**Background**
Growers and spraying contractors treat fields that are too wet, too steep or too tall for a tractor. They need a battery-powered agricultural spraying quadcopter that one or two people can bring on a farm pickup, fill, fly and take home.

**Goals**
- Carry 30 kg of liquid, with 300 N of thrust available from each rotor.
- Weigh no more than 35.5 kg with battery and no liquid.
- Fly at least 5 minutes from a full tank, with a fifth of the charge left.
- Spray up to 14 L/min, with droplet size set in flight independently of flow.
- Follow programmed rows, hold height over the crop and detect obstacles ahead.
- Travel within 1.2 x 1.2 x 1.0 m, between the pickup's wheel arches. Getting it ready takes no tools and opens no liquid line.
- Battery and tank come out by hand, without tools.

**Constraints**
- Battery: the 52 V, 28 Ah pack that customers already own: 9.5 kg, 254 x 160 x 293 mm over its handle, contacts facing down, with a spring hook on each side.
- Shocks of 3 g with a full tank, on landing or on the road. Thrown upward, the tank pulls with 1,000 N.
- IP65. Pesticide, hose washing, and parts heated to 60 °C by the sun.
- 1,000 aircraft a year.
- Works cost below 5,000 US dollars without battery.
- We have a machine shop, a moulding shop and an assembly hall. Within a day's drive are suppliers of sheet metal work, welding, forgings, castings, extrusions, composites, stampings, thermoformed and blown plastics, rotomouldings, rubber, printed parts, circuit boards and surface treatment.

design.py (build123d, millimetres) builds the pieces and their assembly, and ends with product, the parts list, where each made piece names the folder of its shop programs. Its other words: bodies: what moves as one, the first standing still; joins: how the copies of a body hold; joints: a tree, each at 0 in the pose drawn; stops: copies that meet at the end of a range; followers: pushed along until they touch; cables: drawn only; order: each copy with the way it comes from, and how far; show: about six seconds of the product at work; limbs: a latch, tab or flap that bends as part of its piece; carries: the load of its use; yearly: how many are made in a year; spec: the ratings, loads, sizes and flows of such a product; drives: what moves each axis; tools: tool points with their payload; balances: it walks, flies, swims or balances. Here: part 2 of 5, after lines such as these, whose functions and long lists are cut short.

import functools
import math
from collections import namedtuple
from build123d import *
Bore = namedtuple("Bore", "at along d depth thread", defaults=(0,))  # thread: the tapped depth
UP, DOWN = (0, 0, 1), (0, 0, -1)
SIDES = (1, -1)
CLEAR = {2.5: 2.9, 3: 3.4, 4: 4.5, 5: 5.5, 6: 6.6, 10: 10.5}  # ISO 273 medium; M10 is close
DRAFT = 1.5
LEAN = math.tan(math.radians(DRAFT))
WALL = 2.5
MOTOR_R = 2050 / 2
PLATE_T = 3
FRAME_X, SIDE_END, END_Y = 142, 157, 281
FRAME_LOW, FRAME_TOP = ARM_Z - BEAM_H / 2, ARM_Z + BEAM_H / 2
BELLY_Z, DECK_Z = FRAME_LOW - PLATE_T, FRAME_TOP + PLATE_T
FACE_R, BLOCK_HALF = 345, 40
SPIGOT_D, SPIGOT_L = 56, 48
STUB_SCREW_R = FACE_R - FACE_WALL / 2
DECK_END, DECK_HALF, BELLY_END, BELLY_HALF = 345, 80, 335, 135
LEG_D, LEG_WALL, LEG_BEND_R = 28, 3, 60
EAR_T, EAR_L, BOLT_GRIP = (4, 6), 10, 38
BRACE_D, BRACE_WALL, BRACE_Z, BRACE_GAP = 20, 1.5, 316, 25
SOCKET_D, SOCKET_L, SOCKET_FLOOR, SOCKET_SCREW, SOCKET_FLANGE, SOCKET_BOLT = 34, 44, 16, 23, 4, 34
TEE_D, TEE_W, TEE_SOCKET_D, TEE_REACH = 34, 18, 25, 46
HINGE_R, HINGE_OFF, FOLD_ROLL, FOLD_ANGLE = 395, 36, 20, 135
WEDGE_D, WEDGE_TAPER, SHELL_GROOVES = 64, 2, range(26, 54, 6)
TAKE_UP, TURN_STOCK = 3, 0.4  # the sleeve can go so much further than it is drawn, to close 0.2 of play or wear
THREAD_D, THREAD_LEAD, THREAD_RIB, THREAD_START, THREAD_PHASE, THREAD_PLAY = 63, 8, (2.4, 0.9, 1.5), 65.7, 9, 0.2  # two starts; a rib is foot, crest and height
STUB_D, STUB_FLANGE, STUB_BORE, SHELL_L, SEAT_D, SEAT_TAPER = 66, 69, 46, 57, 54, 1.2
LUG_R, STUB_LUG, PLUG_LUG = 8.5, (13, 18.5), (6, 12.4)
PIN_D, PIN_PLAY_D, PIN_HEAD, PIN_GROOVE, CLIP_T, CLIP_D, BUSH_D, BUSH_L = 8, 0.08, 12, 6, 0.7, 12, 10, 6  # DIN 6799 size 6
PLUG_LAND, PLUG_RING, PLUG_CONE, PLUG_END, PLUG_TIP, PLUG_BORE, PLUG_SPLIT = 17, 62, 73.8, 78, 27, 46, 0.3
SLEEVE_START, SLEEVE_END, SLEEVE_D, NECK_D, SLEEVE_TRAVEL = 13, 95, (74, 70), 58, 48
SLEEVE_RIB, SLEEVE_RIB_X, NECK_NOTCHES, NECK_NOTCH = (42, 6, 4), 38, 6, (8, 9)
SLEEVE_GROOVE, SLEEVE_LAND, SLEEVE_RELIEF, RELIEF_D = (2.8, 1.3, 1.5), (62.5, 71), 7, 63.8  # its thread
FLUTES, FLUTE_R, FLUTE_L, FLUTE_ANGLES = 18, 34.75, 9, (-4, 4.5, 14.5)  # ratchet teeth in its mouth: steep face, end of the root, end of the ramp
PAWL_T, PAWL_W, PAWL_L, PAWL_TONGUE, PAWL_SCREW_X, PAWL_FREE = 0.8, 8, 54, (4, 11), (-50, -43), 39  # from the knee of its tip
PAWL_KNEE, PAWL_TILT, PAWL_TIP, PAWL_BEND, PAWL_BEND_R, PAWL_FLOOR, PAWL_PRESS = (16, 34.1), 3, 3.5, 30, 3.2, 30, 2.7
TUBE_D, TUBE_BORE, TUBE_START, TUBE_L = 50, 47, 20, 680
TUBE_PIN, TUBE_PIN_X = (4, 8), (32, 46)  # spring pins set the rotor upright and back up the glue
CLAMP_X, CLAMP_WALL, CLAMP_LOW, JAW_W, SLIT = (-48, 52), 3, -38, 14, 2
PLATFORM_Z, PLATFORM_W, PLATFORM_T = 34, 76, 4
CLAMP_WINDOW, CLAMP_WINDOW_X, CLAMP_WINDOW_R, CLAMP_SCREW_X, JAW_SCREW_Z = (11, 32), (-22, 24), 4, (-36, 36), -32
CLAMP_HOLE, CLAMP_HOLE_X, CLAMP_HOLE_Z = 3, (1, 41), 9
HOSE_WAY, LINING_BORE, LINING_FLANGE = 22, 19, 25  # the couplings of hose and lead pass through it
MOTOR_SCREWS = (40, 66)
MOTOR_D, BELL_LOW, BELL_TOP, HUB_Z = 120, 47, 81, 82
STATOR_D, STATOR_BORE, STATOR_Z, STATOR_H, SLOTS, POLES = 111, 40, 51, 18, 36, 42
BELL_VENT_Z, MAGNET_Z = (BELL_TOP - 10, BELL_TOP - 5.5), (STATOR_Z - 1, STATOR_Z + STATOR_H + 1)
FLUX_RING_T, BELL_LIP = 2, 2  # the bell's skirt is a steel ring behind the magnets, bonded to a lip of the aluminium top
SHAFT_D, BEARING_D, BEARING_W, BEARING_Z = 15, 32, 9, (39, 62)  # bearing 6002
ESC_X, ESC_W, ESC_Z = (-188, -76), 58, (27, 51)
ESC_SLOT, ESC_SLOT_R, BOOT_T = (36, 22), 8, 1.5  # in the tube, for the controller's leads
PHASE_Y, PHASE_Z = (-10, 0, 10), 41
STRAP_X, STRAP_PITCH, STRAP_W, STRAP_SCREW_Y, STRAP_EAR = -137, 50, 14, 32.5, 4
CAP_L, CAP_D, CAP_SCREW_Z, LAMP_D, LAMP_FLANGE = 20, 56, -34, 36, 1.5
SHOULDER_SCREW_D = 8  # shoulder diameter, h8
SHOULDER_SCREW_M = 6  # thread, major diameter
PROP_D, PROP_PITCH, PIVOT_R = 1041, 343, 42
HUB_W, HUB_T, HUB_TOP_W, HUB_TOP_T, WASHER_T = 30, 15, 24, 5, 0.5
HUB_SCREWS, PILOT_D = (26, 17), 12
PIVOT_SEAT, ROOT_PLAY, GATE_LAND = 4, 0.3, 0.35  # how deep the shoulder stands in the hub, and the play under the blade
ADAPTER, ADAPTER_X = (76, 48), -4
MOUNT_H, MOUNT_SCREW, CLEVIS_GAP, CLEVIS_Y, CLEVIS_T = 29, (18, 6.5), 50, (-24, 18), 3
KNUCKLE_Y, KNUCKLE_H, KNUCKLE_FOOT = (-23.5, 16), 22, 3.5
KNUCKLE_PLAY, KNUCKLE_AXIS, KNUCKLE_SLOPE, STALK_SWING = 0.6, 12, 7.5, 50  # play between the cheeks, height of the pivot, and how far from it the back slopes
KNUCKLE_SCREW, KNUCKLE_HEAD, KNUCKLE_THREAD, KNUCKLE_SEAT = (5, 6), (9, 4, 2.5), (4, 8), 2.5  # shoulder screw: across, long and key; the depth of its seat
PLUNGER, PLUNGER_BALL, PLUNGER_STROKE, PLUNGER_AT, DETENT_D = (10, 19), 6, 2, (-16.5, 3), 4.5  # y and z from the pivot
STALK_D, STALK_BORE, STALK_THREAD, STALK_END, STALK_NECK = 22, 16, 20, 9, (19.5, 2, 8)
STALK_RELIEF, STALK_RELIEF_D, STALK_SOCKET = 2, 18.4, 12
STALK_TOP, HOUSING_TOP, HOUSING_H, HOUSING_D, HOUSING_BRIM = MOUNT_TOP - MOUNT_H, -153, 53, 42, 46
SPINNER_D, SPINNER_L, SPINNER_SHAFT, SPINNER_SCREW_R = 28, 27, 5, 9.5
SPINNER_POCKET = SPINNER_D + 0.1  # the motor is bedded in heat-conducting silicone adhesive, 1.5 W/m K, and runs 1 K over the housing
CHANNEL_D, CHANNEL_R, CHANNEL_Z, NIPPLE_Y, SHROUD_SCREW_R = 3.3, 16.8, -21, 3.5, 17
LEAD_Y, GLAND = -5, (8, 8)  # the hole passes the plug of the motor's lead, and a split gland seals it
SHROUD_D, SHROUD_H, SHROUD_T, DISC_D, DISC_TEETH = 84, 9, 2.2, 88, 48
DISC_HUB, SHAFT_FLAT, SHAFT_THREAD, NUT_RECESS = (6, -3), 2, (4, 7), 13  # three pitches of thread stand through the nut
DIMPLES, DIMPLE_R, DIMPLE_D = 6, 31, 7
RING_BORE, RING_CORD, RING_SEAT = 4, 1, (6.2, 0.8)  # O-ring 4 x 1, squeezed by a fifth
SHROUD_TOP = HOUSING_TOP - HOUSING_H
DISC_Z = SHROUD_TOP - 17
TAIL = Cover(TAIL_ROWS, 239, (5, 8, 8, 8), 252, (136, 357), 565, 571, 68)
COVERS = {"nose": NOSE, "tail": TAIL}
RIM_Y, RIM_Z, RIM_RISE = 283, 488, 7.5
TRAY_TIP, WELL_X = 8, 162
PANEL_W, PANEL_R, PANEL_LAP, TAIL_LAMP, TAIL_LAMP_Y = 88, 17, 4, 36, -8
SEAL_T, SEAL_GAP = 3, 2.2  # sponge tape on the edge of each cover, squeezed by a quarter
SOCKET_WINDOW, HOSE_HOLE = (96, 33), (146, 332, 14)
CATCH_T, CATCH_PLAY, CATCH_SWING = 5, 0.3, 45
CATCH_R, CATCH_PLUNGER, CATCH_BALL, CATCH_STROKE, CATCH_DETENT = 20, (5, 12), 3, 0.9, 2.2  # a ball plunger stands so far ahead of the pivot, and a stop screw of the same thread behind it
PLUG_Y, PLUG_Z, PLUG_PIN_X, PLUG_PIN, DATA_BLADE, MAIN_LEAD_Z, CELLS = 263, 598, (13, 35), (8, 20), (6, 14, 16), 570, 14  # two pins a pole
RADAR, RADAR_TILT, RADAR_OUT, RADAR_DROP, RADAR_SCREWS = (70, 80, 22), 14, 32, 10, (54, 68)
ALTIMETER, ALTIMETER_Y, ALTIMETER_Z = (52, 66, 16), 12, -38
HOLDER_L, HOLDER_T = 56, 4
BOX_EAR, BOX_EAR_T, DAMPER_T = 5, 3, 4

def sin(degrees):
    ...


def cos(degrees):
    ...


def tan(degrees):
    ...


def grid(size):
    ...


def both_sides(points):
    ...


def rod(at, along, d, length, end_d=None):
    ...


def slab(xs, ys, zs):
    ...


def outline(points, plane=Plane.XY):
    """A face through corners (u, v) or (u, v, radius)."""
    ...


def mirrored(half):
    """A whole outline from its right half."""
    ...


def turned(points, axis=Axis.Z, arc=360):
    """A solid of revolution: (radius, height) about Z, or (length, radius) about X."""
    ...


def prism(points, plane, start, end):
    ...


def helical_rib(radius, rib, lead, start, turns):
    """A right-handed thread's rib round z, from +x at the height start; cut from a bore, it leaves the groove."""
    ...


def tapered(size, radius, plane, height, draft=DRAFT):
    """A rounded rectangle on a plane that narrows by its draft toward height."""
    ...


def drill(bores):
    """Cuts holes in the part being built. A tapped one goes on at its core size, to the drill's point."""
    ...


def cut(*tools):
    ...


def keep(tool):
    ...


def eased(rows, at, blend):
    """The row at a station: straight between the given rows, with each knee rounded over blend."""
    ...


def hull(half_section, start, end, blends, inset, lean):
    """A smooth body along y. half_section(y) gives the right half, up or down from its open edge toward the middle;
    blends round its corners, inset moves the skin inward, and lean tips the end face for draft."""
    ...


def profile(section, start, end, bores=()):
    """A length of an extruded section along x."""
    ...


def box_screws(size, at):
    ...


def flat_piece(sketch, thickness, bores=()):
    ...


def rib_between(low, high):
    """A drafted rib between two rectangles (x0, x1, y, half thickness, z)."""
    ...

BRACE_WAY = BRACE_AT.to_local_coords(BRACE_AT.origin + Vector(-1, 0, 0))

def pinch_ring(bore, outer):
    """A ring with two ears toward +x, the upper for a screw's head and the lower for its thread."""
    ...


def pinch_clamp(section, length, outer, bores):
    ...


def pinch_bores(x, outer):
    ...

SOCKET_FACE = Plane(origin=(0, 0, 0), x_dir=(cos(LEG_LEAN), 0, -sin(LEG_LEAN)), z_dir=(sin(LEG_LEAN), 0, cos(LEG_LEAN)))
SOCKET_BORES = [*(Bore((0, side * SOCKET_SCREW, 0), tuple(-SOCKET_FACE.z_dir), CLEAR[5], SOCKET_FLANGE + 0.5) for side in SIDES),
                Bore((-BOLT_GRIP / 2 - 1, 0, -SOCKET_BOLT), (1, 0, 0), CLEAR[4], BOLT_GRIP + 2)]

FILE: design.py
def make_leg_socket(cast=False):
    """z runs up the leg; the flange lies level under the belly plate."""
    r, seat = SOCKET_D / 2, LEG_D / 2 + 0.05
    with BuildPart() as socket:
        rims = [outline(mirrored([(6 - i, i - SOCKET_SCREW - 7, 5), (r + 5 - i, -7, 12), (r + 5 - i, 7, 12), (6 - i, SOCKET_SCREW + 7 - i, 5)]), Plane.XY.offset(z)).outer_wire()
                for z, i in ((20, 0), (-24, 44 * LEAN))]
        add(Solid.make_loft(rims, ruled=True))
        split(bisect_by=SOCKET_FACE.offset(-SOCKET_FLANGE))
        split(bisect_by=Plane.XZ.offset(-SOCKET_SCREW - 6.2))  # the gate's land
        add(turned([(0, 15), (r + 0.7, 15), (r - 0.3, -SOCKET_L), (0, -SOCKET_L)]))
        add(tapered((BOLT_GRIP + 2 * (SOCKET_BOLT + 15) * tan(0.5), 10), 1.5, Plane.XY.offset(15), -SOCKET_BOLT - 21, 0.5))
        split(bisect_by=SOCKET_FACE, keep=Keep.BOTTOM)
        mouth, floor = (seat - 0.4, seat - 1.2) if cast else (seat, seat)
        cut(turned([(0, 15), (seat - 2.9, 15), (seat - 2.1, -SOCKET_FLOOR), (floor, -SOCKET_FLOOR), (mouth, 0.5 - SOCKET_L), (mouth + 0.5 * (not cast), -SOCKET_L), (0, -SOCKET_L)]))
        if not cast:
            drill(SOCKET_BORES)
    return socket.part


TEE_BORES = [Bore((0, -BOLT_GRIP / 2, 0), (0, 1, 0), CLEAR[4], BOLT_GRIP + 1)]
TEE_SOCKET = Plane.YZ
TEE_RING = Plane(origin=(0, 0, 0), x_dir=(BRACE_WAY.X, 0, -BRACE_WAY.Z), z_dir=(BRACE_WAY.Z, 0, BRACE_WAY.X))


def tee_cores():
    ring = TEE_RING * rod((0, 0, -TEE_W / 2), UP, LEG_D + 0.15, TEE_W)
    r = BRACE_D / 2 + 0.05
    relief = slab((-2.6, 2.6), (-LEG_D / 2 - 0.2, LEG_D / 2 + 0.2), (-TEE_W / 2 - 2, TEE_W / 2 + 2))  # where the two cores of the ring pass
    return ring, relief, TEE_SOCKET * turned([(0, TEE_D / 2 + 1), (2.8, TEE_D / 2 + 1), (3, BRACE_GAP), (r, BRACE_GAP), (r + 0.24, TEE_REACH + 1), (0, TEE_REACH + 1)])


def make_brace_tee(drilled=True):
    """x runs along the brace; the ring leans with the leg."""
    with BuildPart() as tee:
        add(TEE_RING * turned([(0, -TEE_W / 2), (LEG_D / 2, -TEE_W / 2), (TEE_D / 2, 0.8 - TEE_W / 2), (TEE_D / 2, TEE_W / 2 - 0.8), (LEG_D / 2, TEE_W / 2), (0, TEE_W / 2)]))
        add([rod((0, 0, 0), (0, side, 0), 11, BOLT_GRIP / 2, 9.5) for side in SIDES])
        r = TEE_SOCKET_D / 2
        add(TEE_SOCKET * turned([(0, LEG_D / 2 - 1), (5, LEG_D / 2 - 1), (5, TEE_D / 2 + 0.5), (r, BRACE_GAP - 1), (r, TEE_REACH - 1), (BRACE_D / 2, TEE_REACH), (0, TEE_REACH)]))
        cut(*tee_cores())
        drill(TEE_BORES if drilled else ())
    return tee.part


RADAR_FACE = Plane(origin=(0, -RADAR_OUT, -RADAR_DROP), x_dir=(0, sin(RADAR_TILT), cos(RADAR_TILT)), z_dir=(0, -cos(RADAR_TILT), sin(RADAR_TILT)))
ALTIMETER_FACE = Plane(origin=(0, ALTIMETER_Y, ALTIMETER_Z), x_dir=(0, 1, 0), z_dir=DOWN)
HOLDER_D = BRACE_D + 2 * HOLDER_T
HOLDER_BORES = [*(bore for side in SIDES for bore in pinch_bores(side * HOLDER_L / 4, HOLDER_D)),
                *(Bore(tuple(face.from_local_coords((x, 0, 0))), tuple(-face.z_dir), 3, HOLDER_T + 1, HOLDER_T + 1)
                  for face, size in ((RADAR_FACE, RADAR), (ALTIMETER_FACE, ALTIMETER)) for x, _ in box_screws(size, (0, 0)))]


def holder_section():
    def on(face, x):
        at = face.from_local_coords((x, 0, -HOLDER_T / 2))
        return Vector(at.Y, at.Z)

    up, back = RADAR[0] / 2 + 2 * BOX_EAR, ALTIMETER[0] / 2 + 2 * BOX_EAR
    walls = [(on(RADAR_FACE, -up), on(RADAR_FACE, up)), (Vector(on(RADAR_FACE, -28).X, on(ALTIMETER_FACE, 0).Y), on(ALTIMETER_FACE, back)),
             (on(RADAR_FACE, 16), Vector(-BRACE_D / 2 - 2, 0)), (on(ALTIMETER_FACE, 0), Vector(0, -BRACE_D / 2 - 2))]
    with BuildSketch() as section:
        add(pinch_ring(BRACE_D, HOLDER_D))
        for a, b in walls:
            with Locations((a + b) / 2):
                Rectangle((b - a).length + 1, HOLDER_T, rotation=math.degrees(math.atan2((b - a).Y, (b - a).X)))
    return section.face()


def make_radar_holder():
    return pinch_clamp(holder_section(), HOLDER_L, HOLDER_D, HOLDER_BORES)


# ---------------------------------------------------------------- fold
STUB_SHOULDER, STUB_END = FACE_R - HINGE_R, FACE_R - SPIGOT_L - HINGE_R
STUB_COLLAR = SLEEVE_START - TAKE_UP - 0.5
STUB_BORES = [Bore((STUB_SCREW_R - HINGE_R, SPIGOT_D / 2 * cos(a), SPIGOT_D / 2 * sin(a)), (0, -cos(a), -sin(a)), 5, 7, 7)
              for a in (90 - FOLD_ROLL, 90 + FOLD_ROLL, 270 - FOLD_ROLL, 270 + FOLD_ROLL)]

ALONG_ARM = Plane(origin=(0, 0, 0), x_dir=(0, 1, 0), z_dir=(1, 0, 0))
STUB_PIN, PLUG_PIN_HOLE = (Bore((0, HINGE_OFF, lug[1] + 1), DOWN, d, 2 * lug[1] + 2) for lug, d in ((STUB_LUG, PIN_D), (PLUG_LUG, BUSH_D)))
PAWL = Plane(origin=(PAWL_KNEE[0], -PAWL_KNEE[1], 0), x_dir=(cos(PAWL_TILT), -sin(PAWL_TILT), 0), z_dir=(-sin(PAWL_TILT), -cos(PAWL_TILT), 0))
PAWL_BORES = [Bore(tuple(PAWL.from_local_coords((x, 0, 0))), tuple(-PAWL.z_dir), 3, 7, 7) for x in PAWL_SCREW_X]
# One row of the plug's pin holes lies level on each arm; glue is fed through the other.
TUBE_PIN_HOLES = [Bore((x, (WEDGE_D / 2 + 2) * cos(a), (WEDGE_D / 2 + 2) * sin(a)), (0, -cos(a), -sin(a)), TUBE_PIN[0], 11) for x in TUBE_PIN_X for a in (FOLD_ROLL, -FOLD_ROLL)]


def seat_r(x):
    """The cone that the plug lies in, without play."""
    return SEAT_D / 2 + x * tan(SEAT_TAPER)


def wedge_r(x):
    """The cone that is turned on the shell, on the plug's land and in the sleeve; it is greased."""
    return WEDGE_D / 2 + (SHELL_L - x) * tan(WEDGE_TAPER)


def lug_wedge(inner, outer, x0, x1):
    """Between two heights along the pin, with draft toward +y."""
    low, high = 10 - HINGE_OFF, 12
    return prism([(HINGE_OFF + low, inner + low * tan(1)), (HINGE_OFF + high, inner + high * tan(1)), (HINGE_OFF + high, outer - high * tan(1)), (HINGE_OFF + low, outer - low * tan(1))], Plane.YZ, x0, x1)


def lugs(edge, span):
    with BuildPart() as pair:
        with BuildSketch():
            add(outline(edge))
            with Locations((0, HINGE_OFF)):
                Circle(LUG_R)
        extrude(amount=span[1] + 2)
        keep(lug_wedge(*span, -50, 30))
        mirror(about=Plane.XY)
    return pair.part


def stub_cores():
    step = STUB_SHOULDER + 4
    return (turned([(STUB_END - 1, 0), (STUB_END - 1, STUB_BORE / 2 + 1), (step, STUB_BORE / 2 - 0.3), (step, 0)], Axis.X),
            turned([(step, 0), *((x, seat_r(x) - TURN_STOCK) for x in (step, SHELL_L + 1)), (SHELL_L + 1, 0)], Axis.X))


def pawl_bed():
    """A channel in the stub: a pad for the pawl's root, room to press it down, and cheeks that back its tongue."""
    def pocket(start, end, width, floor):
        return tapered((end - start, width + 0.3), 1, floor.shift_origin(floor.from_local_coords(((start + end) / 2, 0, 0))), 9, -4)

    deep = Plane(origin=(PAWL_KNEE[0], -PAWL_FLOOR, 0), x_dir=(1, 0, 0), z_dir=(0, -1, 0))
    return [pocket(-PAWL_L - 0.5, 2 - PAWL_FREE, PAWL_W, PAWL), pocket(-PAWL_FREE, 0.5 - PAWL_TONGUE[1], PAWL_W, deep), pocket(-PAWL_TONGUE[1] - 2, PAWL_TIP + 3, PAWL_TONGUE[0] - 0.3, deep)]


def make_fold_stub(cast=False):
    """Its spigot goes into the root block; beyond the hinge it is a grooved half shell."""
    r, spigot, flange, stock, collar = STUB_D / 2, SPIGOT_D / 2 - 0.03, STUB_FLANGE / 2, TURN_STOCK * cast, STUB_COLLAR
    grooves = [p for x in SHELL_GROOVES for p in ((x - 1.25 * stock, wedge_r(x) + stock), (x + 1, wedge_r(x) - 0.8), (x + 2 + 1.25 * stock, wedge_r(x + 2) + stock))]
    root = ([(STUB_END, spigot + 0.5), (STUB_SHOULDER - 0.8, spigot + 0.5), (STUB_SHOULDER - 0.3, flange)] if cast else
            [(STUB_END, spigot - 0.5), (STUB_END + 0.5, spigot), (STUB_SHOULDER, spigot), (STUB_SHOULDER, flange)])
    shell = [(collar - 5, r), (collar - 3.5, flange), (collar, flange), (collar, wedge_r(collar) + stock), *grooves, (SHELL_L - 1, wedge_r(SHELL_L - 1) + stock), (SHELL_L, WEDGE_D / 2 - 1 + stock)]
    with BuildPart() as stub:
        add(turned([(STUB_END, 0), *root, (STUB_SHOULDER + 11, flange), (STUB_SHOULDER + 12, r), *shell, (SHELL_L, 0)], Axis.X))
        cut(prism([(0, 0), (SHELL_L + 1, 0), (SHELL_L + 1, 40), (-40 * tan(1), 40)], Plane.XY, -40, 40), tapered((2 * LUG_R + 4.5, 2 * STUB_LUG[0] + 18 * tan(1)), 0, Plane.XZ.offset(-HINGE_OFF - 9), 30, 1))
        add(lugs([(-36, 20), (0, 20), (0, HINGE_OFF), (-LUG_R * sin(22), HINGE_OFF + LUG_R * cos(22)), (-35, 29.5)], STUB_LUG))
        for x in (-15, -24):  # ribs between the lugs
            add(prism([(x - 1.7, 22), (x + 1.7, 22), (x + 1.2, 43 + 0.42 * x), (x - 1.2, 42 + 0.42 * x)], Plane.XY, -STUB_LUG[0] - 2, STUB_LUG[0] + 2))
        cut(*stub_cores())
        for pocket in pawl_bed():
            cut(pocket)
        if not cast:
            cut(turned([(0, 0), *((x, seat_r(x)) for x in (0, SHELL_L + 1)), (SHELL_L + 1, 0)], Axis.X))
            drill([*STUB_BORES, STUB_PIN, *PAWL_BORES])
    return stub.part


def pawl_plan(tip):
    """The pawl from above, with its tongue so far beyond the knee."""
    half, (width, length) = PAWL_W / 2, PAWL_TONGUE
    side = [(-PAWL_L, half, 1.5), (-length - 2, half, 1), (-length, width / 2, 1), (tip, width / 2, 0.5)]
    with BuildSketch() as plan:
        add(outline([*side, *((x, -y, r) for x, y, r in reversed(side))]))
        with Locations([(x, 0) for x in PAWL_SCREW_X]):
            Circle(CLEAR[3] / 2, mode=Mode.SUBTRACT)
    return plan.face()

def make_sleeve_pawl():
    """A leaf whose tongue clicks into the sleeve's teeth, and presses there; a thumb holds it down to unscrew the sleeve."""
    way, knee = Vector(cos(PAWL_BEND), -sin(PAWL_BEND)), [Vector(r * tan(PAWL_BEND / 2), z) for r, z in ((PAWL_BEND_R, 0), (PAWL_BEND_R + PAWL_T, PAWL_T))]
    low, high = (at + way * (at.X + PAWL_TIP) for at in knee)
    with BuildPart() as pawl:
        add(prism([(-PAWL_L, 0), (knee[0].X, 0, PAWL_BEND_R), (low.X, low.Y), (high.X, high.Y), (knee[1].X, PAWL_T, PAWL_BEND_R + PAWL_T), (-PAWL_L, PAWL_T)], Plane.XZ, -PAWL_W, PAWL_W))
        extrude(pawl_plan(high.X + 1), PAWL_W, both=True, mode=Mode.INTERSECT)
    return pawl.part


def plug_core(cast):
    seat = TUBE_D / 2 + 0.1  # 0.1 of glue all round
    mouth = [(TUBE_START, seat - 1.2), (PLUG_END + 1, seat - 0.35)] if cast else [(TUBE_START, seat), (PLUG_END - 0.5, seat), (PLUG_END + 1, seat + 1.5)]
    return turned([(1, 0), (1, PLUG_BORE / 2 - 0.6), (TUBE_START, PLUG_BORE / 2), *mouth, (PLUG_END + 1, 0)], Axis.X)


def make_fold_plug(cast=False):
    """Bonded and pinned on the tube. Its land completes the stub's half shell."""
    r, stock = THREAD_D / 2 - THREAD_RIB[2], TURN_STOCK * cast
    with BuildPart() as plug:
        add(turned([(PLUG_LAND, 0), (PLUG_LAND, seat_r(0) - 1), *((x, wedge_r(x) + stock) for x in (PLUG_LAND + 3 + stock / 2, SHELL_L - stock / 2)), (SHELL_L + 2.5, seat_r(SHELL_L) - 1), (SHELL_L + 2.5, 0)], Axis.X))
        keep(slab((0, PLUG_END), (PLUG_SPLIT, 40), (-40, 40)))
        add(turned([(1, 0), (1, seat_r(1) - 0.5), (1.5, seat_r(1.5)), (PLUG_RING - 1, seat_r(PLUG_RING - 1)), (PLUG_RING + 1, r), (PLUG_CONE, r), (PLUG_END, PLUG_TIP), (PLUG_END, 0)], Axis.X))
        add([ALONG_ARM * helical_rib(r, THREAD_RIB, THREAD_LEAD, THREAD_START, 0.84).rotate(Axis.Z, start) for start in (THREAD_PHASE, THREAD_PHASE + 180)])
        add(lugs([(1, 20), (11, 20), (LUG_R * cos(9), HINGE_OFF + LUG_R * sin(9)), (-LUG_R * cos(45), HINGE_OFF - LUG_R * cos(45)), (1, 23.5)], PLUG_LUG))
        cut(plug_core(cast))
        if not cast:
            drill([PLUG_PIN_HOLE, *TUBE_PIN_HOLES])
    return plug.part


PIN_SEAT = STUB_LUG[1] + 0.15
PIN_L = 2 * PIN_SEAT + 3


def pin_profile():
    r, head, groove = (PIN_D - PIN_PLAY_D) / 2, PIN_HEAD / 2, -2 * PIN_SEAT  # its play leaves the flight moment to the wedge
    return [(0, 2.5), (head - 0.5, 2.5), (head, 2), (head, 0), (r, 0), (r, groove), (PIN_GROOVE / 2, groove), (PIN_GROOVE / 2, groove - CLIP_T - 0.05),
            (r, groove - CLIP_T - 0.05), (r, 0.5 - PIN_L), (r - 0.5, -PIN_L), (0, -PIN_L)]


def revolved(points, bores=()):
    with BuildPart() as piece:
        revolve(outline(points, Plane.XZ), Axis.Z)
        drill(bores)
    return piece.part


def make_hinge_pin():
    return revolved(pin_profile())


SLEEVE_BORE, SLEEVE_FLOOR = THREAD_D - 2 * (THREAD_RIB[2] - THREAD_PLAY), SLEEVE_LAND[1] + SLEEVE_RELIEF
GROOVE_START = THREAD_START - THREAD_LEAD * THREAD_PHASE / 360 + 0.25  # drawn up, it bears on the inner flanks of the plug's ribs


def sleeve_bore():
    """What is turned, from the mouth inward: a lead-in, the wedge, and the land for the thread."""
    return [(SLEEVE_START, wedge_r(SLEEVE_START) + 0.3), *((x, wedge_r(x)) for x in (SLEEVE_START + 1, PLUG_RING)), (SLEEVE_LAND[0], SLEEVE_BORE / 2), (SLEEVE_LAND[1] + 2, SLEEVE_BORE / 2)]


def sleeve_flutes():
    """Saw teeth: screwed home, their ramps ride over the pawl."""
    steep, root, ramp = FLUTE_ANGLES
    crest = wedge_r(SLEEVE_START + FLUTE_L) - TURN_STOCK - 0.2
    rims = [Wire.make_polygon([(x, (r + more) * cos(a + wider), (r + more) * sin(a + wider)) for r, a, wider in ((crest, steep, -2 * more), (FLUTE_R, steep, -2 * more), (FLUTE_R, 0, 0), (FLUTE_R, root, 0), (crest, ramp, 0))])
            for x, more in ((SLEEVE_START - 1, 0.05), (SLEEVE_START + FLUTE_L, -0.05))]
    return [Solid.make_loft(rims, ruled=True).rotate(Axis.X, 360 * k / FLUTES) for k in range(FLUTES)]


def neck_notches():
    width, length = NECK_NOTCH
    notch = tapered((width, 8), 1, Plane(origin=(SLEEVE_END + 1, 0, NECK_D / 2 + 2.8), x_dir=(0, 1, 0), z_dir=(1, 0, 0)), -length - 1)
    return [notch.rotate(Axis.X, 360 * k / NECK_NOTCHES) for k in range(NECK_NOTCHES)]


def sleeve_cores():
    """The cast bore, with stock for the lathe."""
    neck, waist = TUBE_D / 2 + 0.4, SLEEVE_FLOOR + 7
    mouth = [*((x, wedge_r(x) - TURN_STOCK) for x in (SLEEVE_START - 30, PLUG_RING - 0.3)), (SLEEVE_LAND[0] - 0.2, SLEEVE_BORE / 2 - 0.3), (SLEEVE_FLOOR + 1, SLEEVE_BORE / 2 - 0.6)]
    return (turned([(SLEEVE_START - 30, 0), *mouth, (waist, neck), (waist, 0)], Axis.X), turned([(waist, 0), (waist, neck), (SLEEVE_END + 30, neck + 0.6), (SLEEVE_END + 30, 0)], Axis.X))


def make_lock_sleeve(threaded=True):
    """A closed ring: screwed on along the plug, it ends on nothing but its wedge, which draws the stub's half shell and the plug together."""
    (r, far), neck, (length, width, height) = (d / 2 for d in SLEEVE_D), NECK_D / 2, SLEEVE_RIB
    with BuildPart() as sleeve:
        add(turned([(SLEEVE_START, 0), (SLEEVE_START, THREAD_D / 2), (SLEEVE_START + 0.15, r - 0.8), (SLEEVE_START + 1, r), (SLEEVE_FLOOR + 1, far), (SLEEVE_END - 7, neck), (SLEEVE_END - 5, neck),
                    (SLEEVE_END - 4, neck + 1.5), (SLEEVE_END - 1, neck + 1.5), (SLEEVE_END, TUBE_D / 2), (SLEEVE_END, 0)], Axis.X))
        add([tapered((length, width), 2, Plane.XY.shift_origin((SLEEVE_RIB_X, 0, 0)).offset(side * far), side * (height + 1), 8) for side in SIDES])
        cut(*sleeve_cores())
        cut(*sleeve_flutes(), *neck_notches())
        if threaded:
            bore = sleeve_bore()
            cut(turned([(bore[0][0], 0), *bore, (bore[-1][0], 0)], Axis.X))
            for start in (0, 180):
                cut(ALONG_ARM * helical_rib(SLEEVE_BORE / 2, SLEEVE_GROOVE, THREAD_LEAD, GROOVE_START - THREAD_LEAD, 1.9).rotate(Axis.Z, start))
            cut(rod((SLEEVE_LAND[1], 0, 0), (1, 0, 0), RELIEF_D, SLEEVE_RELIEF))
    return sleeve.part


def make_arm_tube():
    """From the plug's shoulder outward; its maker cuts and drills it in one set-up. An outer ply of glass keeps its carbon off the aluminium."""
    motor = MOTOR_R - HINGE_R - TUBE_START
    with BuildPart() as arm:
        add(rod((0, 0, 0), (1, 0, 0), TUBE_D, TUBE_L))
        cut(rod((0, 0, 0), (1, 0, 0), TUBE_BORE, TUBE_L), rod((motor, 0, 0), DOWN, HOSE_WAY, TUBE_D), rod((motor + ESC_X[0] - 2, -TUBE_D, 0), (0, 1, 0), 9, 2 * TUBE_D))
        cut(*(rod((x - TUBE_START, -TUBE_D, 0), (0, 1, 0), TUBE_PIN[0], 2 * TUBE_D) for x in TUBE_PIN_X))
        with BuildSketch():
            with Locations((motor + STRAP_X, 0)):
                RectangleRounded(*ESC_SLOT, ESC_SLOT_R)
        extrude(amount=TUBE_D, mode=Mode.SUBTRACT)
    return arm.part


# ---------------------------------------------------------------- motor pod
def clamp_section():
    under = PLATFORM_Z - PLATFORM_T
    with BuildSketch() as section:
        Circle(TUBE_D / 2 + CLAMP_WALL)
        add(outline(mirrored([(JAW_W, CLAMP_LOW, 1), (JAW_W, 0), (15, 20), (15, under, 2), (PLATFORM_W / 2, under, 1), (PLATFORM_W / 2, PLATFORM_Z, 1)])))
        Circle(TUBE_D / 2, mode=Mode.SUBTRACT)
    return section.face()


MOUNT_SCREWS = [(side * MOUNT_SCREW[0], side * MOUNT_SCREW[1]) for side in SIDES]
CLAMP_BORES = [*(Bore((x, y, PLATFORM_Z), DOWN, CLEAR[4], PLATFORM_T + 0.5) for x, y in grid(MOTOR_SCREWS)),
               *(bore for x in CLAMP_SCREW_X for bore in (Bore((x, JAW_W, JAW_SCREW_Z), (0, -1, 0), CLEAR[4], JAW_W - 0.8), Bore((x, -SLIT / 2, JAW_SCREW_Z), (0, -1, 0), 4, JAW_W, JAW_W))),
               *(Bore((x, y, CLAMP_LOW), UP, 4, 11.5, 9.2) for x, y in MOUNT_SCREWS)]


def make_motor_clamp():
    with BuildPart() as clamp:
        add(profile(clamp_section(), *CLAMP_X))
        with BuildSketch(Plane.XZ):
            with Locations([(x, 0) for x in CLAMP_WINDOW_X]):
                RectangleRounded(*CLAMP_WINDOW, CLAMP_WINDOW_R)
            with Locations([(x, side * CLAMP_HOLE_Z) for x in CLAMP_HOLE_X for side in SIDES]):
                Circle(CLAMP_HOLE / 2)
        extrude(amount=TUBE_D, both=True, mode=Mode.SUBTRACT)
        cut(rod((0, 0, 0), DOWN, HOSE_WAY, -CLAMP_LOW), slab(CLAMP_X, (-SLIT / 2, SLIT / 2), (CLAMP_LOW, 0)))
        drill(CLAMP_BORES)
    return clamp.part


def spokes(count, radii, width, zs):
    """Radial boxes evenly round z."""
    return [slab(radii, (-width / 2, width / 2), zs).rotate(Axis.Z, 360 * (k + 0.5) / count) for k in range(count)]


def make_motor_base():
    r, (low, high), floor = BEARING_D / 2, BEARING_Z, PLATFORM_Z + 9
    with BuildPart() as base:
        add(turned([(r, PLATFORM_Z), (44, PLATFORM_Z), (MOTOR_D / 2 - 1, BELL_LOW - 4), (MOTOR_D / 2 - 1, BELL_LOW - 1), (55, BELL_LOW - 1), (44, floor), (22, floor), (22, STATOR_Z),
                    (STATOR_BORE / 2, STATOR_Z), (STATOR_BORE / 2, high + BEARING_W), (r, high + BEARING_W), (r, high), (r - 2, high), (r - 2, low + BEARING_W), (r, low + BEARING_W)]))
        cut(*spokes(24, (46, 55), 7, (PLATFORM_Z, BELL_LOW)))
        add(slab((-MOTOR_D / 2, -42), (-13, 13), (PLATFORM_Z + 1, BELL_LOW - 1)))  # the guard over the phase leads
        cut(*(rod((x, y, PLATFORM_Z), UP, 4, 8.5) for x, y in grid(MOTOR_SCREWS)))
    return base.part


def make_motor_stator():
    zs, yoke = (STATOR_Z, STATOR_Z + STATOR_H), 38
    with BuildPart() as stator:
        add(turned([(STATOR_BORE / 2, zs[0]), (yoke, zs[0]), (yoke, zs[1]), (STATOR_BORE / 2, zs[1])]))
        add(spokes(SLOTS, (yoke - 1, STATOR_D / 2 - 0.1), 3.4, zs))
        cut(*(rod((29 * cos(a), 29 * sin(a), zs[0]), UP, 12, STATOR_H) for a in range(0, 360, 36)))
    return stator.part


def make_motor_winding():
    zs = (STATOR_Z, STATOR_Z + STATOR_H)
    with BuildPart() as winding:
        add(turned([(39, zs[0] - 3, 2), (53.5, zs[0] - 3, 2), (53.5, zs[1] + 3, 2), (39, zs[1] + 3, 2)]))
        cut(*spokes(SLOTS, (37, STATOR_D / 2), 3.4, zs))
    return winding.part


def make_motor_bell():
    r, shaft, upper, groove = MOTOR_D / 2, SHAFT_D / 2, BEARING_Z[1] + BEARING_W, BEARING_Z[0]
    seat = r - FLUX_RING_T
    lip = [(seat - BELL_LIP, BELL_TOP - 4), (seat - BELL_LIP, MAGNET_Z[1]), (seat, MAGNET_Z[1]), (seat, BELL_VENT_Z[0]), (r, BELL_VENT_Z[0])]
    with BuildPart() as bell:
        add(turned([(0, groove - 3.5), (shaft, groove - 3.5), (shaft, groove - 1), (shaft - 0.35, groove - 1), (shaft - 0.35, groove), (shaft, groove), (shaft, upper), (10, upper), (10, upper + 2),
                    (26, upper + 2), (28, BELL_TOP - 3), *lip, (r, BELL_TOP - 3), (r - 3, BELL_TOP - 1), (27, BELL_TOP), (26.5, HUB_Z),
                    (PILOT_D / 2 - 0.03, HUB_Z), (PILOT_D / 2 - 0.03, HUB_Z + 3), (PILOT_D / 2 - 0.5, HUB_Z + 3.5), (0, HUB_Z + 3.5)]))
        cut(*spokes(24, (r - 5, r + 1), 11, BELL_VENT_Z))
        cut(*(rod((x, y, HUB_Z), DOWN, 4, HUB_Z - upper - 2) for x, y in grid(HUB_SCREWS)))
    return bell.part


def make_motor_flux_ring():
    r = MOTOR_D / 2
    return revolved([(r - FLUX_RING_T, BELL_LOW), (r, BELL_LOW), (r, BELL_VENT_Z[0]), (r - FLUX_RING_T, BELL_VENT_Z[0])])


def make_motor_magnets():
    zs, r = MAGNET_Z, MOTOR_D / 2 - FLUX_RING_T
    with BuildPart() as ring:
        add(turned([(STATOR_D / 2 + 0.5, zs[0]), (r, zs[0]), (r, zs[1]), (STATOR_D / 2 + 0.5, zs[1])]))
        cut(*spokes(POLES, (STATOR_D / 2, r - 0.5), 1.5, zs))
    return ring.part


def ring(bore, outside, width):
    return revolved([(bore / 2, 0), (outside / 2, 0), (outside / 2, width), (bore / 2, width)])


def make_bearing_inner():
    return ring(SHAFT_D, 20.4, BEARING_W)


def make_bearing_outer():
    r = BEARING_D / 2
    return revolved([(10.25, 0.3), (13.3, 0.3), (13.3, 0), (r, 0), (r, BEARING_W), (13.3, BEARING_W), (13.3, BEARING_W - 0.3), (10.25, BEARING_W - 0.3)])


STRAP_SCREWS = grid((STRAP_PITCH, 2 * STRAP_SCREW_Y))


def make_speed_controller():
    (start, end), (low, top), half = ESC_X, ESC_Z, ESC_W / 2
    with BuildPart() as case:
        add(slab((start, end - 22), (-half, half), (low, top)))
        add(slab((end - 23, end), (6 - half, half - 6), (low + 5, top)))
        fillet(case.edges().filter_by(Axis.X), 2)
        add([slab((x, x + 2.5), (2 - half, half - 2), (top - 1, top + 7)) for x in range(start + 1, start + 64, 6)])
        cut(*(slab((start, start + 64), (y - 1.25, y + 1.25), (top + 1, top + 7)) for y in range(-21, 22, 7)))  # the fins are cut across into pins
        add([rod((STRAP_X + x, math.copysign(half - 1, y), low), UP, 10, 12) for x, y in STRAP_SCREWS])
        add([slab((x, x + 1.5), (-16, 16), (low + 1.5, low + 6)) for x in range(end - 20, end, 4)])  # the ribbed sleeve of the phase leads
        add([rod((end - 1, y, PHASE_Z), (1, 0, 0), 9, 6) for y in PHASE_Y])
        for side in SIDES:
            with BuildSketch(Plane.YZ.offset(STRAP_X + side * STRAP_PITCH / 2)):
                add(outline(mirrored([(STRAP_SCREW_Y + 4, SLIT / 2), (STRAP_SCREW_Y + 4, 12), (half - 1, low + 2)])))
                Circle(TUBE_D / 2, mode=Mode.SUBTRACT)
            extrude(amount=STRAP_W / 2, both=True)
        cut(*(rod((STRAP_X + x, y, SLIT / 2), UP, 3, 8) for x, y in STRAP_SCREWS))
    return case.part


def make_controller_boot():
    """It hangs from the controller through the slot in the tube, and keeps the leads off the carbon."""
    with BuildPart() as boot:
        with BuildSketch():
            RectangleRounded(*ESC_SLOT, ESC_SLOT_R)
            offset(amount=-BOOT_T, mode=Mode.SUBTRACT)
        extrude(amount=-7)
    return boot.part


def make_controller_strap():
    r, face = TUBE_D / 2, Plane.XY.offset(-SLIT / 2)
    with BuildPart() as strap:
        for x in (side * STRAP_PITCH / 2 for side in SIDES):
            add(turned([(x - STRAP_W / 2, r), (x + STRAP_W / 2, r), (x + STRAP_W / 2 - 1, r + 3), (x - STRAP_W / 2 + 1, r + 3)], Axis.X))
        split(bisect_by=face, keep=Keep.BOTTOM)
        add([tapered((STRAP_PITCH + STRAP_W + 1, 11), 2, face.shift_origin((0, side * (STRAP_SCREW_Y - 1.5), -SLIT / 2)), -STRAP_EAR, 3) for side in SIDES])
        cut(*(rod((x, y, 0), DOWN, CLEAR[3], STRAP_EAR + SLIT / 2) for x, y in STRAP_SCREWS))
    return strap.part


CAP_EAR = (6.2, 7)
CAP_BORES = [Bore((-CAP_SCREW_Z, CAP_EAR[0] + 1, -5.5), (0, -1, 0), 3.2, CAP_EAR[0] + 0.3), Bore((-CAP_SCREW_Z, -SLIT / 2 + 0.5, -5.5), (0, -1, 0), 2.4, CAP_EAR[1] + 1)]


def make_lamp_cap(drilled=True):
    """z runs out along the arm from the cap's face; the ears hang toward +x."""
    r, seat = CAP_D / 2, TUBE_D / 2
    with BuildPart() as cap:
        add(turned([(0, 0), (r - 0.4, 0, 2), (r, -CAP_L), (0, -CAP_L)]))
        width = sum(CAP_EAR) + 0.1
        add(tapered((18, width), 2, Plane.XY.shift_origin((-CAP_SCREW_Z - 4, (CAP_EAR[0] - CAP_EAR[1]) / 2, 0)).offset(-11), 11, 0.5))
        rib = tapered((2.4, 5), 0.8, Plane.XY.shift_origin((r - 0.3, 0, 0)).offset(-CAP_L), CAP_L - 3, 1)
        add([rib.rotate(Axis.Z, a) for a in range(45, 316, 30)])
        cut(turned([(0, 0), (LAMP_D / 2 + 1, 0), (LAMP_D / 2 + 1, -WALL), (seat, -WALL), (seat + 0.16, -CAP_L), (0, -CAP_L)]))
        cut(rib_between((0, 50, 0, SLIT / 2, 0), (0, 50, 0, SLIT / 2 + 0.2, -CAP_L)))
        drill(CAP_BORES if drilled else ())
    return cap.part


def make_tip_lamp():
    return revolved([(0, -16), (TUBE_BORE / 2 - 0.3, -16), (TUBE_BORE / 2 - 0.3, 0), (TUBE_D / 2 - 0.3, 0), (TUBE_D / 2 - 0.3, LAMP_FLANGE), (LAMP_D / 2, LAMP_FLANGE),
                     (LAMP_D / 2, 6.5, 1), (12, 6.5), (11, 5), (9, 5), (8, 8, 1), (0, 8)])


# ---------------------------------------------------------------- propeller hub
def hub_sketch(width):
    with BuildSketch() as plate:
        SlotCenterToCenter(2 * PIVOT_R, width)
    return plate.face()


HUB_PILOT = Bore((0, 0, HUB_T), DOWN, PILOT_D, HUB_T)
HUB_BORES = [*(Bore((x, y, HUB_T), DOWN, CLEAR[4], HUB_T) for x, y in grid(HUB_SCREWS)), *(Bore((side * PIVOT_R, 0, HUB_T), DOWN, SHOULDER_SCREW_M, HUB_T, HUB_T) for side in SIDES)]
PIVOT_SEATS = [Bore((side * PIVOT_R, 0, HUB_T), DOWN, SHOULDER_SCREW_D, PIVOT_SEAT) for side in SIDES]
PIVOT_EYES = [Bore((side * PIVOT_R, 0, HUB_TOP_T), DOWN, SHOULDER_SCREW_D, HUB_TOP_T + 2) for side in SIDES]


def make_hub():
    """Each pivot's ground shoulder stands in an H7 seat, so that its thread takes no shear."""
    with BuildPart() as hub:
        extrude(hub_sketch(HUB_W), HUB_T, dir=UP)
        drill([HUB_PILOT, *HUB_BORES])
        cut(*(rod(seat.at, seat.along, seat.d, seat.depth) for seat in PIVOT_SEATS))
    return hub.part


def make_hub_plate():
    """It ties the tops of the two pivots together, in reamed eyes."""
    return flat_piece(hub_sketch(HUB_TOP_W), HUB_TOP_T, PIVOT_EYES)


# ---------------------------------------------------------------- atomiser
def adapter_sketch():
    with BuildSketch() as plate:
        with Locations((ADAPTER_X, 0)):
            RectangleRounded(*ADAPTER, 6)
        Circle(LINING_FLANGE / 2 + 0.5, mode=Mode.SUBTRACT)
        with Locations(MOUNT_SCREWS):
            Circle(CLEAR[4] / 2, mode=Mode.SUBTRACT)
    return plate.face()


def make_atomiser_plate():
    return flat_piece(adapter_sketch(), PLATE_T)


def thread_socket(z, way):
    """The mouth that a stalk screws into, with room for the tool beyond the thread."""
    r = STALK_THREAD / 2
    return [(r, z), (r, z + way * (STALK_END + 1)), (r + 0.2, z + way * (STALK_END + 1)), (r + 0.2, z + way * STALK_SOCKET)]


def make_hose_bush():
    """It lines the way through tube, clamp and clevis, and sets the clamp on the tube's hole; its flange is shut in under the clamp."""
    r, flange, low, top = HOSE_WAY / 2 - 0.05, LINING_FLANGE / 2, -PLATE_T - CLEVIS_T, -CLAMP_LOW - TUBE_BORE / 2 + 3
    return revolved([(LINING_BORE / 2, low, 0.5), (r - 0.5, low), (r, low + 0.5), (r, -PLATE_T), (flange, -PLATE_T), (flange, -0.1), (r, -0.1), (r, top - 0.5), (r - 0.5, top), (LINING_BORE / 2, top, 0.5)])


CLEVIS_HALF, CLEVIS_OUT, KNUCKLE_HALF = CLEVIS_GAP / 2, CLEVIS_GAP / 2 + CLEVIS_T, (CLEVIS_GAP - KNUCKLE_PLAY) / 2
AXIS_DROP, CHEEK_R = MOUNT_H - KNUCKLE_AXIS, KNUCKLE_AXIS - KNUCKLE_FOOT
CLEVIS_BORES = [Bore((0, 0, 0), DOWN, HOSE_WAY, CLEVIS_T + 1), *(Bore((x, y, 0), DOWN, CLEAR[4], CLEVIS_T + 1) for x, y in MOUNT_SCREWS),
                *(Bore((side * CLEVIS_OUT, y, z - AXIS_DROP), (-side, 0, 0), d, CLEVIS_T + 1) for side, way in zip(SIDES, (DETENT_D, CLEAR[PLUNGER[0]]))
                  for (y, z), d in (((0, 0), KNUCKLE_SCREW[0] + 0.1), (PLUNGER_AT, way)))]


def cheek_edge():
    """y and z from the pivot. The knuckle's foot meets the level edge as the stalk hangs, and the sloping edge when it is swung aside."""
    near, far = CLEVIS_Y
    return [(near, -CHEEK_R, 2), (CHEEK_R * tan(STALK_SWING / 2), -CHEEK_R, CHEEK_R), (far, far * tan(STALK_SWING) - CHEEK_R / cos(STALK_SWING))]


def make_stalk_clevis():
    """A U under the atomiser plate, with a cheek fore and aft; z = 0 is its back."""
    half, t = CLEVIS_HALF, CLEVIS_T
    with BuildPart() as clevis:
        add(prism(mirrored([(half + t, 0, 2 * t), (half + t, -MOUNT_H), (half, -MOUNT_H), (half, -t, t)]), Plane.XZ, -half, half))
        keep(prism([*((y, z - AXIS_DROP, *r) for y, z, *r in cheek_edge()), *((y, 0) for y in reversed(CLEVIS_Y))], Plane.YZ, -2 * half, 2 * half))
        drill(CLEVIS_BORES)
    return clevis.part


PLUNGER_Y, PLUNGER_Z = PLUNGER_AT[0], KNUCKLE_AXIS + PLUNGER_AT[1]
KNUCKLE_SOCKET = Bore((0, 0, 0), UP, STALK_THREAD, KNUCKLE_H, STALK_SOCKET)
KNUCKLE_SEATS = [Bore((side * KNUCKLE_HALF, 0, KNUCKLE_AXIS), (-side, 0, 0), KNUCKLE_SCREW[0], KNUCKLE_SEAT) for side in SIDES]
KNUCKLE_BORES = [*(seat._replace(d=KNUCKLE_THREAD[0], depth=KNUCKLE_HALF - STALK_BORE / 2, thread=12) for seat in KNUCKLE_SEATS),
                 Bore((KNUCKLE_HALF, PLUNGER_Y, PLUNGER_Z), (-1, 0, 0), PLUNGER[0], PLUNGER[1] + 1, PLUNGER[1] + 1),
                 Bore((-KNUCKLE_HALF, PLUNGER_Y, PLUNGER_Z), (1, 0, 0), CLEAR[PLUNGER[0]], 2 * KNUCKLE_HALF - PLUNGER[1] + 4)]


def knuckle_section():
    """Its back slopes, to clear the clevis and the hose when it is swung aside."""
    (near, far), top = KNUCKLE_Y, KNUCKLE_H - KNUCKLE_AXIS
    slope = [(far, KNUCKLE_AXIS + (KNUCKLE_SLOPE - far * sin(STALK_SWING)) / cos(STALK_SWING)), ((KNUCKLE_SLOPE - top * cos(STALK_SWING)) / sin(STALK_SWING), KNUCKLE_H)]
    return outline([(near, 0, 1), (far, 0, 1), (*slope[0], 1), (*slope[1], 3), (near, KNUCKLE_H, 3)])


def make_stalk_knuckle():
    """The stalk screws into its foot, at z = 0. It swings on two shoulder screws between the cheeks of the clevis, and its foot reaches under both."""
    with BuildPart() as knuckle:
        add(profile(knuckle_section(), -CLEVIS_OUT, CLEVIS_OUT))
        cut(*(slab((side * KNUCKLE_HALF, side * CLEVIS_OUT), KNUCKLE_Y, (KNUCKLE_FOOT, KNUCKLE_H)) for side in SIDES))
        drill([KNUCKLE_SOCKET, *KNUCKLE_BORES])
        cut(*(rod(seat.at, seat.along, seat.d, seat.depth) for seat in KNUCKLE_SEATS))
    return knuckle.part


def make_knuckle_screw():
    """A shoulder screw; z = 0 is where its shoulder seats."""
    (d, length), (head, high, key), (m, reach) = KNUCKLE_SCREW, KNUCKLE_HEAD, KNUCKLE_THREAD
    r = d / 2 - 0.01
    with BuildPart() as screw:
        add(turned([(0, -reach), (m / 2 - 0.4, -reach), (m / 2, 0.4 - reach), (m / 2, -2), (m / 2 - 0.5, -2), (m / 2 - 0.5, 0), (r, 0), (r, length),
                    (head / 2, length), (head / 2, length + high - 0.4), (head / 2 - 0.4, length + high), (0, length + high)]))
        with BuildSketch(Plane.XY.offset(length + high)):
            RegularPolygon(key / 2, 6, major_radius=False)
        extrude(amount=-high / 2, mode=Mode.SUBTRACT)
    return screw.part


# The ball stands in a hole of the cheek as the stalk hangs, and behind the cheek's edge when it is swung aside; it holds 0.6 N m, the atomiser weighs 0.37 at most.
BALL_Z = KNUCKLE_PLAY / 2 - math.sqrt(PLUNGER_BALL ** 2 - DETENT_D ** 2) / 2
BALL_OUT = PLUNGER_STROKE - PLUNGER_BALL / 2 - BALL_Z
CATCH_BALL_Z = CATCH_PLAY - math.sqrt(CATCH_BALL ** 2 - CATCH_DETENT ** 2) / 2
CATCH_BALL_OUT = CATCH_STROKE - CATCH_BALL / 2 - CATCH_BALL_Z


def make_plunger_body(size, ball, stroke):
    """z = 0 is its nose."""
    (d, length), r, room = size, size[0] / 2, ball / 2 + 0.05
    edge, rim = 0.08 * d, 0.035 * d
    lip = math.sqrt((ball / 2) ** 2 - (ball / 2 - stroke - rim) ** 2)
    with BuildPart() as body:
        add(turned([(0, -length), (r - edge, -length), (r, edge - length), (r, -edge), (r - edge, 0), (lip, 0), (lip, -rim), (room, -rim), (room, -0.6 * length), (0, -0.6 * length)]))
        cut(slab((-r, r), (-edge, edge), (-length, 0.2 * d - length)))
    return body.part


def make_plunger_ball(d, z):
    with BuildPart() as ball:
        with Locations((0, 0, z)):
            Sphere(d / 2)
    return ball.part


STALK_L = STALK_TOP - HOUSING_TOP


def make_stalk():
    r, thread, relief = STALK_D / 2, STALK_THREAD / 2, STALK_RELIEF_D / 2
    end = [(r, 0), (relief, 0), (relief, STALK_RELIEF), (thread, STALK_RELIEF), (thread, STALK_END - 0.7), (thread - 0.7, STALK_END), (STALK_BORE / 2, STALK_END)]
    neck, low, high = STALK_NECK[0] / 2, STALK_NECK[1] - STALK_L, STALK_NECK[2] - STALK_L
    return revolved([*end, *((x, -STALK_L - z) for x, z in reversed(end)), (r, low), (neck, low), (neck, high), (r, high)])


SHROUD_SCREWS = [(SHROUD_SCREW_R * cos(a), SHROUD_SCREW_R * sin(a)) for a in (30, 150, 270)]
HOUSING_GROOVES = [-27 - 4 * k for k in range(6)]
HOUSING_BORES = [Bore((0, HOUSING_BRIM / 2, CHANNEL_Z), (0, -1, 0), 4, HOUSING_BRIM / 2 - NIPPLE_Y, 5.5), Bore((0, CHANNEL_R, -HOUSING_H), UP, CHANNEL_D, HOUSING_H + CHANNEL_Z),
                 Bore((0, NIPPLE_Y, -STALK_SOCKET), DOWN, 5, 10, 6), Bore((0, LEAD_Y, -STALK_SOCKET), DOWN, GLAND[0], HOUSING_H - SPINNER_L - STALK_SOCKET),
                 *(Bore((x, y, -HOUSING_H), UP, 2.5, 9, 7) for x, y in SHROUD_SCREWS)]


def housing_outline():
    return [(13, 0), (13, -5), (HOUSING_BRIM / 2, CHANNEL_Z + 3.5), (HOUSING_BRIM / 2, CHANNEL_Z - 3.5), (HOUSING_D / 2, CHANNEL_Z - 3.5), (HOUSING_D / 2, -HOUSING_H)]


def make_atomiser_housing():
    """The liquid runs from the nipple across the top and down the wall, and cools the motor that is bonded into it."""
    pocket, r = SPINNER_L + 1 - HOUSING_H, HOUSING_D / 2
    with BuildPart() as housing:
        add(turned([*housing_outline(), (SPINNER_POCKET / 2 + 0.4, -HOUSING_H), (SPINNER_POCKET / 2, 0.4 - HOUSING_H), (SPINNER_POCKET / 2, pocket), (0, pocket), (0, -STALK_SOCKET), *reversed(thread_socket(0, -1))]))
        cut(*(turned([(r - 1.5, z), (r, z), (r, z - 2), (r - 1.5, z - 2)]) for z in HOUSING_GROOVES))
        drill(HOUSING_BORES)
    return housing.part

def make_hose_nipple():
    with BuildPart() as nipple:
        with BuildSketch():
            RegularPolygon(3.5, 6, major_radius=False)
        extrude(amount=3)
        add(turned([(0, -5), (2.5, -5), (2.5, 3), (2.6, 3), (3.1, 3.5), (2.6, 7), (3.1, 7), (2.5, 11), (0, 11)]))
        cut(rod((0, 0, -5), UP, CHANNEL_D, 16))
    return nipple.part


def make_lead_gland():
    d, length = GLAND
    return revolved([(2, 0), (d / 2 + 0.3, 0), (d / 2 + 0.3, 1 - length), (d / 2 - 0.2, -length), (2, -length)])


def make_atomiser_motor():
    bore, room = SPINNER_SHAFT / 2 + 0.03, SPINNER_D / 4 + 0.5
    with BuildPart() as case:
        add(turned([(bore, 0), (SPINNER_D / 2, 0), (SPINNER_D / 2, SPINNER_L, 1), (0, SPINNER_L), (0, SPINNER_L - 2), (bore, SPINNER_L - 2), (bore, SPINNER_L - 5), (room, SPINNER_L - 5), (room, 5), (bore, 5)]))
        cut(*(rod((side * SPINNER_SCREW_R, 0, 0), UP, 2.5, 5) for side in SIDES))
    return case.part


def make_atomiser_rotor():
    r, core, (collar, seat), (thread, length) = SPINNER_SHAFT / 2, SPINNER_D / 4, (DISC_Z + z - SHROUD_TOP for z in DISC_HUB), SHAFT_THREAD
    with BuildPart() as rotor:
        add(turned([(0, SPINNER_L - 2.1), (r, SPINNER_L - 2.1), (r, SPINNER_L - 5.1), (core, SPINNER_L - 5.1), (core, 5.1), (r, 5.1), (r, collar + 4), (r + 2, collar + 4), (r + 2, collar),
                    (r, collar), (r, seat + 1.5), (thread / 2, seat + 1), (thread / 2, seat - length), (0, seat - length)]))
        cut(slab((SHAFT_FLAT, r + 1), (-r, r), (seat, collar)))
    return rotor.part


def make_atomiser_shroud():
    r, flat, eye = SHROUD_D / 2, HOUSING_D / 2 + 2, SPINNER_SHAFT / 2 + 2.7
    with BuildPart() as shroud:
        add(turned([(eye, 0), (flat, 0, 4), (r - 1, 3.5 - SHROUD_H, 1.5), (r, -SHROUD_H), (r - 2, -SHROUD_H), (r - 2.5, 1.5 - SHROUD_H), (flat - 0.5, -SHROUD_T), (eye, -SHROUD_T)]))
        add(rod((0, CHANNEL_R, -1), DOWN, 6.6, 12, 5.8))  # the spout into the well of the disc
        cut(rod((0, CHANNEL_R, 0), DOWN, CHANNEL_D + 0.2, 13, CHANNEL_D - 0.1), rod((0, CHANNEL_R, 0), DOWN, *RING_SEAT))
        cut(*(rod((x, y, 0), DOWN, CLEAR[2.5], SHROUD_T) for x, y in (*SHROUD_SCREWS, *both_sides([(SPINNER_SCREW_R, 0)]))))
    return shroud.part


def make_spout_seal():
    with BuildPart() as seal:
        Torus((RING_BORE + RING_CORD) / 2, RING_CORD / 2)
    return seal.part


def make_atomiser_disc():
    r, (top, seat), recess = DISC_D / 2, DISC_HUB, NUT_RECESS / 2
    with BuildPart() as disc:
        add(turned([(0, top), (5, top), (5.5, seat + 2.2), (recess + 2, seat + 2.2), (recess + 2.5, -8.8), (23.5, -8.8, 2), (25.3, -3.8, 2), (r - 5, 0), (r, 0), (r - 0.4, -2.5), (27, -6), (25, -11, 2), (recess + 0.3, -11), (recess, seat), (0, seat)]))
        cut(*(rod((DIMPLE_R * cos(a), DIMPLE_R * sin(a), -4.4), DOWN, DIMPLE_D - 1, 3, DIMPLE_D) for a in range(0, 360, 360 // DIMPLES)))
        tooth = tapered((3.4, 2.6), 0, Plane.XY.shift_origin((r - 2.2, 0, 0)), 7, 3)
        add([tooth.rotate(Axis.Z, 360 * k / DISC_TEETH) for k in range(DISC_TEETH)])
        with BuildSketch(Plane.XY.offset(seat)):
            Circle(SPINNER_SHAFT / 2 + 0.03)
            with Locations((SHAFT_FLAT + 0.03, 0)):
                Rectangle(2, SPINNER_SHAFT, align=(Align.MIN, Align.CENTER), mode=Mode.SUBTRACT)
        extrude(amount=top - seat, mode=Mode.SUBTRACT)
    return disc.part


# ---------------------------------------------------------------- covers
RIM = Plane(origin=(0, RIM_Y, RIM_Z), x_dir=(1, 0, 0), z_dir=(0, -sin(RIM_RISE), cos(RIM_RISE)))


def rim_z(y):
    return RIM_Z + (y - RIM_Y) * tan(RIM_RISE)


def tray_floor(cover, y):
    tip = cover.rows[-1][0]
    return eased([(200, FRAME_LOW), (BELLY_END + 8, FRAME_LOW), (tip, rim_z(tip) - TRAY_TIP)], y, 6)[1]


@functools.cache
def cover_body(kind, inset=0):
    cover = COVERS[kind]

    def half_section(y):
        _, half, side, *top = eased(cover.rows, y, 7)
        return [(half + 18 * LEAN, RIM_Z - 18), (half - (side - RIM_Z) * LEAN, side), *zip(top[::2], top[1::2])]

    back = Plane(origin=(0, cover.back + inset, DECK_Z), z_dir=(0, 1, -LEAN))
    return hull(half_section, cover.rows[0][0], cover.rows[-1][0], cover.blends, inset, LEAN).split(back)


@functools.cache
def tray_body(kind, inset=0):
    cover = COVERS[kind]

    def half_section(y):
        half, floor = eased(cover.rows, y, 7)[1], tray_floor(cover, y)
        return [(half + 30 * LEAN, RIM_Z + 30), (half - (RIM_Z - floor) * LEAN, floor)]

    return hull(half_section, RIM_Y - 8, cover.rows[-1][0] - 1, (5,), inset, -LEAN)


def cover_front(kind):
    """The upright face that takes the panel: x across, y up from the panel's middle, z outward."""
    cover = COVERS[kind]
    z = cover.panel_top - cover.panel_h / 2
    return Plane(origin=(0, cover.rows[-1][0] - LEAN * (z - RIM_Z), z), x_dir=(-1, 0, 0), z_dir=(0, 1, LEAN))


def arch(kind, less, drop=0):
    """The panel's outline, smaller at its sides and top by less."""
    height = COVERS[kind].panel_h
    half, top = PANEL_W / 2 - less, height / 2 - less
    return mirrored([(half + (height + drop) * LEAN / 2, -height / 2 - drop), (half, top, PANEL_R - less)])


def cover_notches(kind, more=0):
    """What is left open for the frame and for the panel."""
    frame = prism([(150, 460), (RIM_Y + 0.8 + more, 460), (RIM_Y - 0.8 + more, DECK_Z + SEAL_GAP + more, 3), (150, DECK_Z + SEAL_GAP + more)], Plane.YZ, -200, 200)
    return [frame, prism(arch(kind, PANEL_LAP - more, 40), cover_front(kind), -8, 8)]


def cover_wells(kind, d, floor):
    return [rod((side * WELL_X, COVERS[kind].well_y, floor), UP, d, 70, d + 140 * tan(1)) for side in SIDES]


def socket_window(more=0):
    return tapered([s + 2 * more for s in SOCKET_WINDOW], 5, Plane.XY.shift_origin((0, PLUG_Y, 0)).offset(600), -12, 3)


def cover_shell(kind):
    cover = COVERS[kind]
    bosses = [(side * cover.post[0], cover.post[1], cover.post_top) for side in SIDES]
    with BuildPart() as inside:
        add(cover_body(kind, WALL))
        cut(*(rod(at, UP, 7, 45, 8.2) for at in bosses))
    with BuildPart() as shell:
        add(cover_body(kind))
        cut(inside.part)
        split(bisect_by=RIM)
        cut(*cover_notches(kind))
        add([well & cover_body(kind, WALL / 2) for well in cover_wells(kind, 11.5, DECK_Z)])
        cut(*cover_wells(kind, 7.5, DECK_Z + WALL), *cover_wells(kind, CLEAR[3], DECK_Z - 1))
        cut(*(rod(at, UP, 2.9, 15, 2.7) for at in bosses))
        if cover is TAIL:
            cut(socket_window())
    return shell.part


def make_canopy():
    return cover_shell("nose")


def make_rear_cover():
    return cover_shell("tail")


def make_cover_seal(kind):
    """Along the deck, down the root blocks and round the tray's rim."""
    top, low, foot = DECK_Z + SEAL_GAP, DECK_Z + SEAL_GAP - SEAL_T, RIM_Y + 0.3
    band = [(150, top), (RIM_Y - 0.8, top, 3), (foot, rim_z(foot)), (420, rim_z(420)), *((y, rim_z(y) - SEAL_T) for y in (420, END_Y)), (END_Y, low), (150, low)]
    rows, back, below = COVERS[kind].rows, COVERS[kind].back, 8
    plan = mirrored([(rows[0][1], back - (DECK_Z - RIM_Z) * LEAN), *((eased(rows, y, 7)[1], y) for y in range(rows[-1][0] - 98, rows[-1][0] + 1, 7))])
    with BuildPart() as seal:
        for inset, mode in ((0, Mode.ADD), (WALL, Mode.SUBTRACT)):
            with BuildSketch(Plane.XY.offset(RIM_Z - below)):
                add(outline(plan))
                offset(amount=below * LEAN - inset, kind=Kind.INTERSECTION)
            extrude(amount=DECK_Z - RIM_Z + 2 * below, taper=DRAFT, mode=mode)
        keep(prism(band, Plane.YZ, -200, 200))
    return seal.part


def tray_posts(kind, d, top):
    return [rod((side * COVERS[kind].post[0], COVERS[kind].post[1], top), DOWN, d, 100, d + 200 * tan(1)) for side in SIDES]
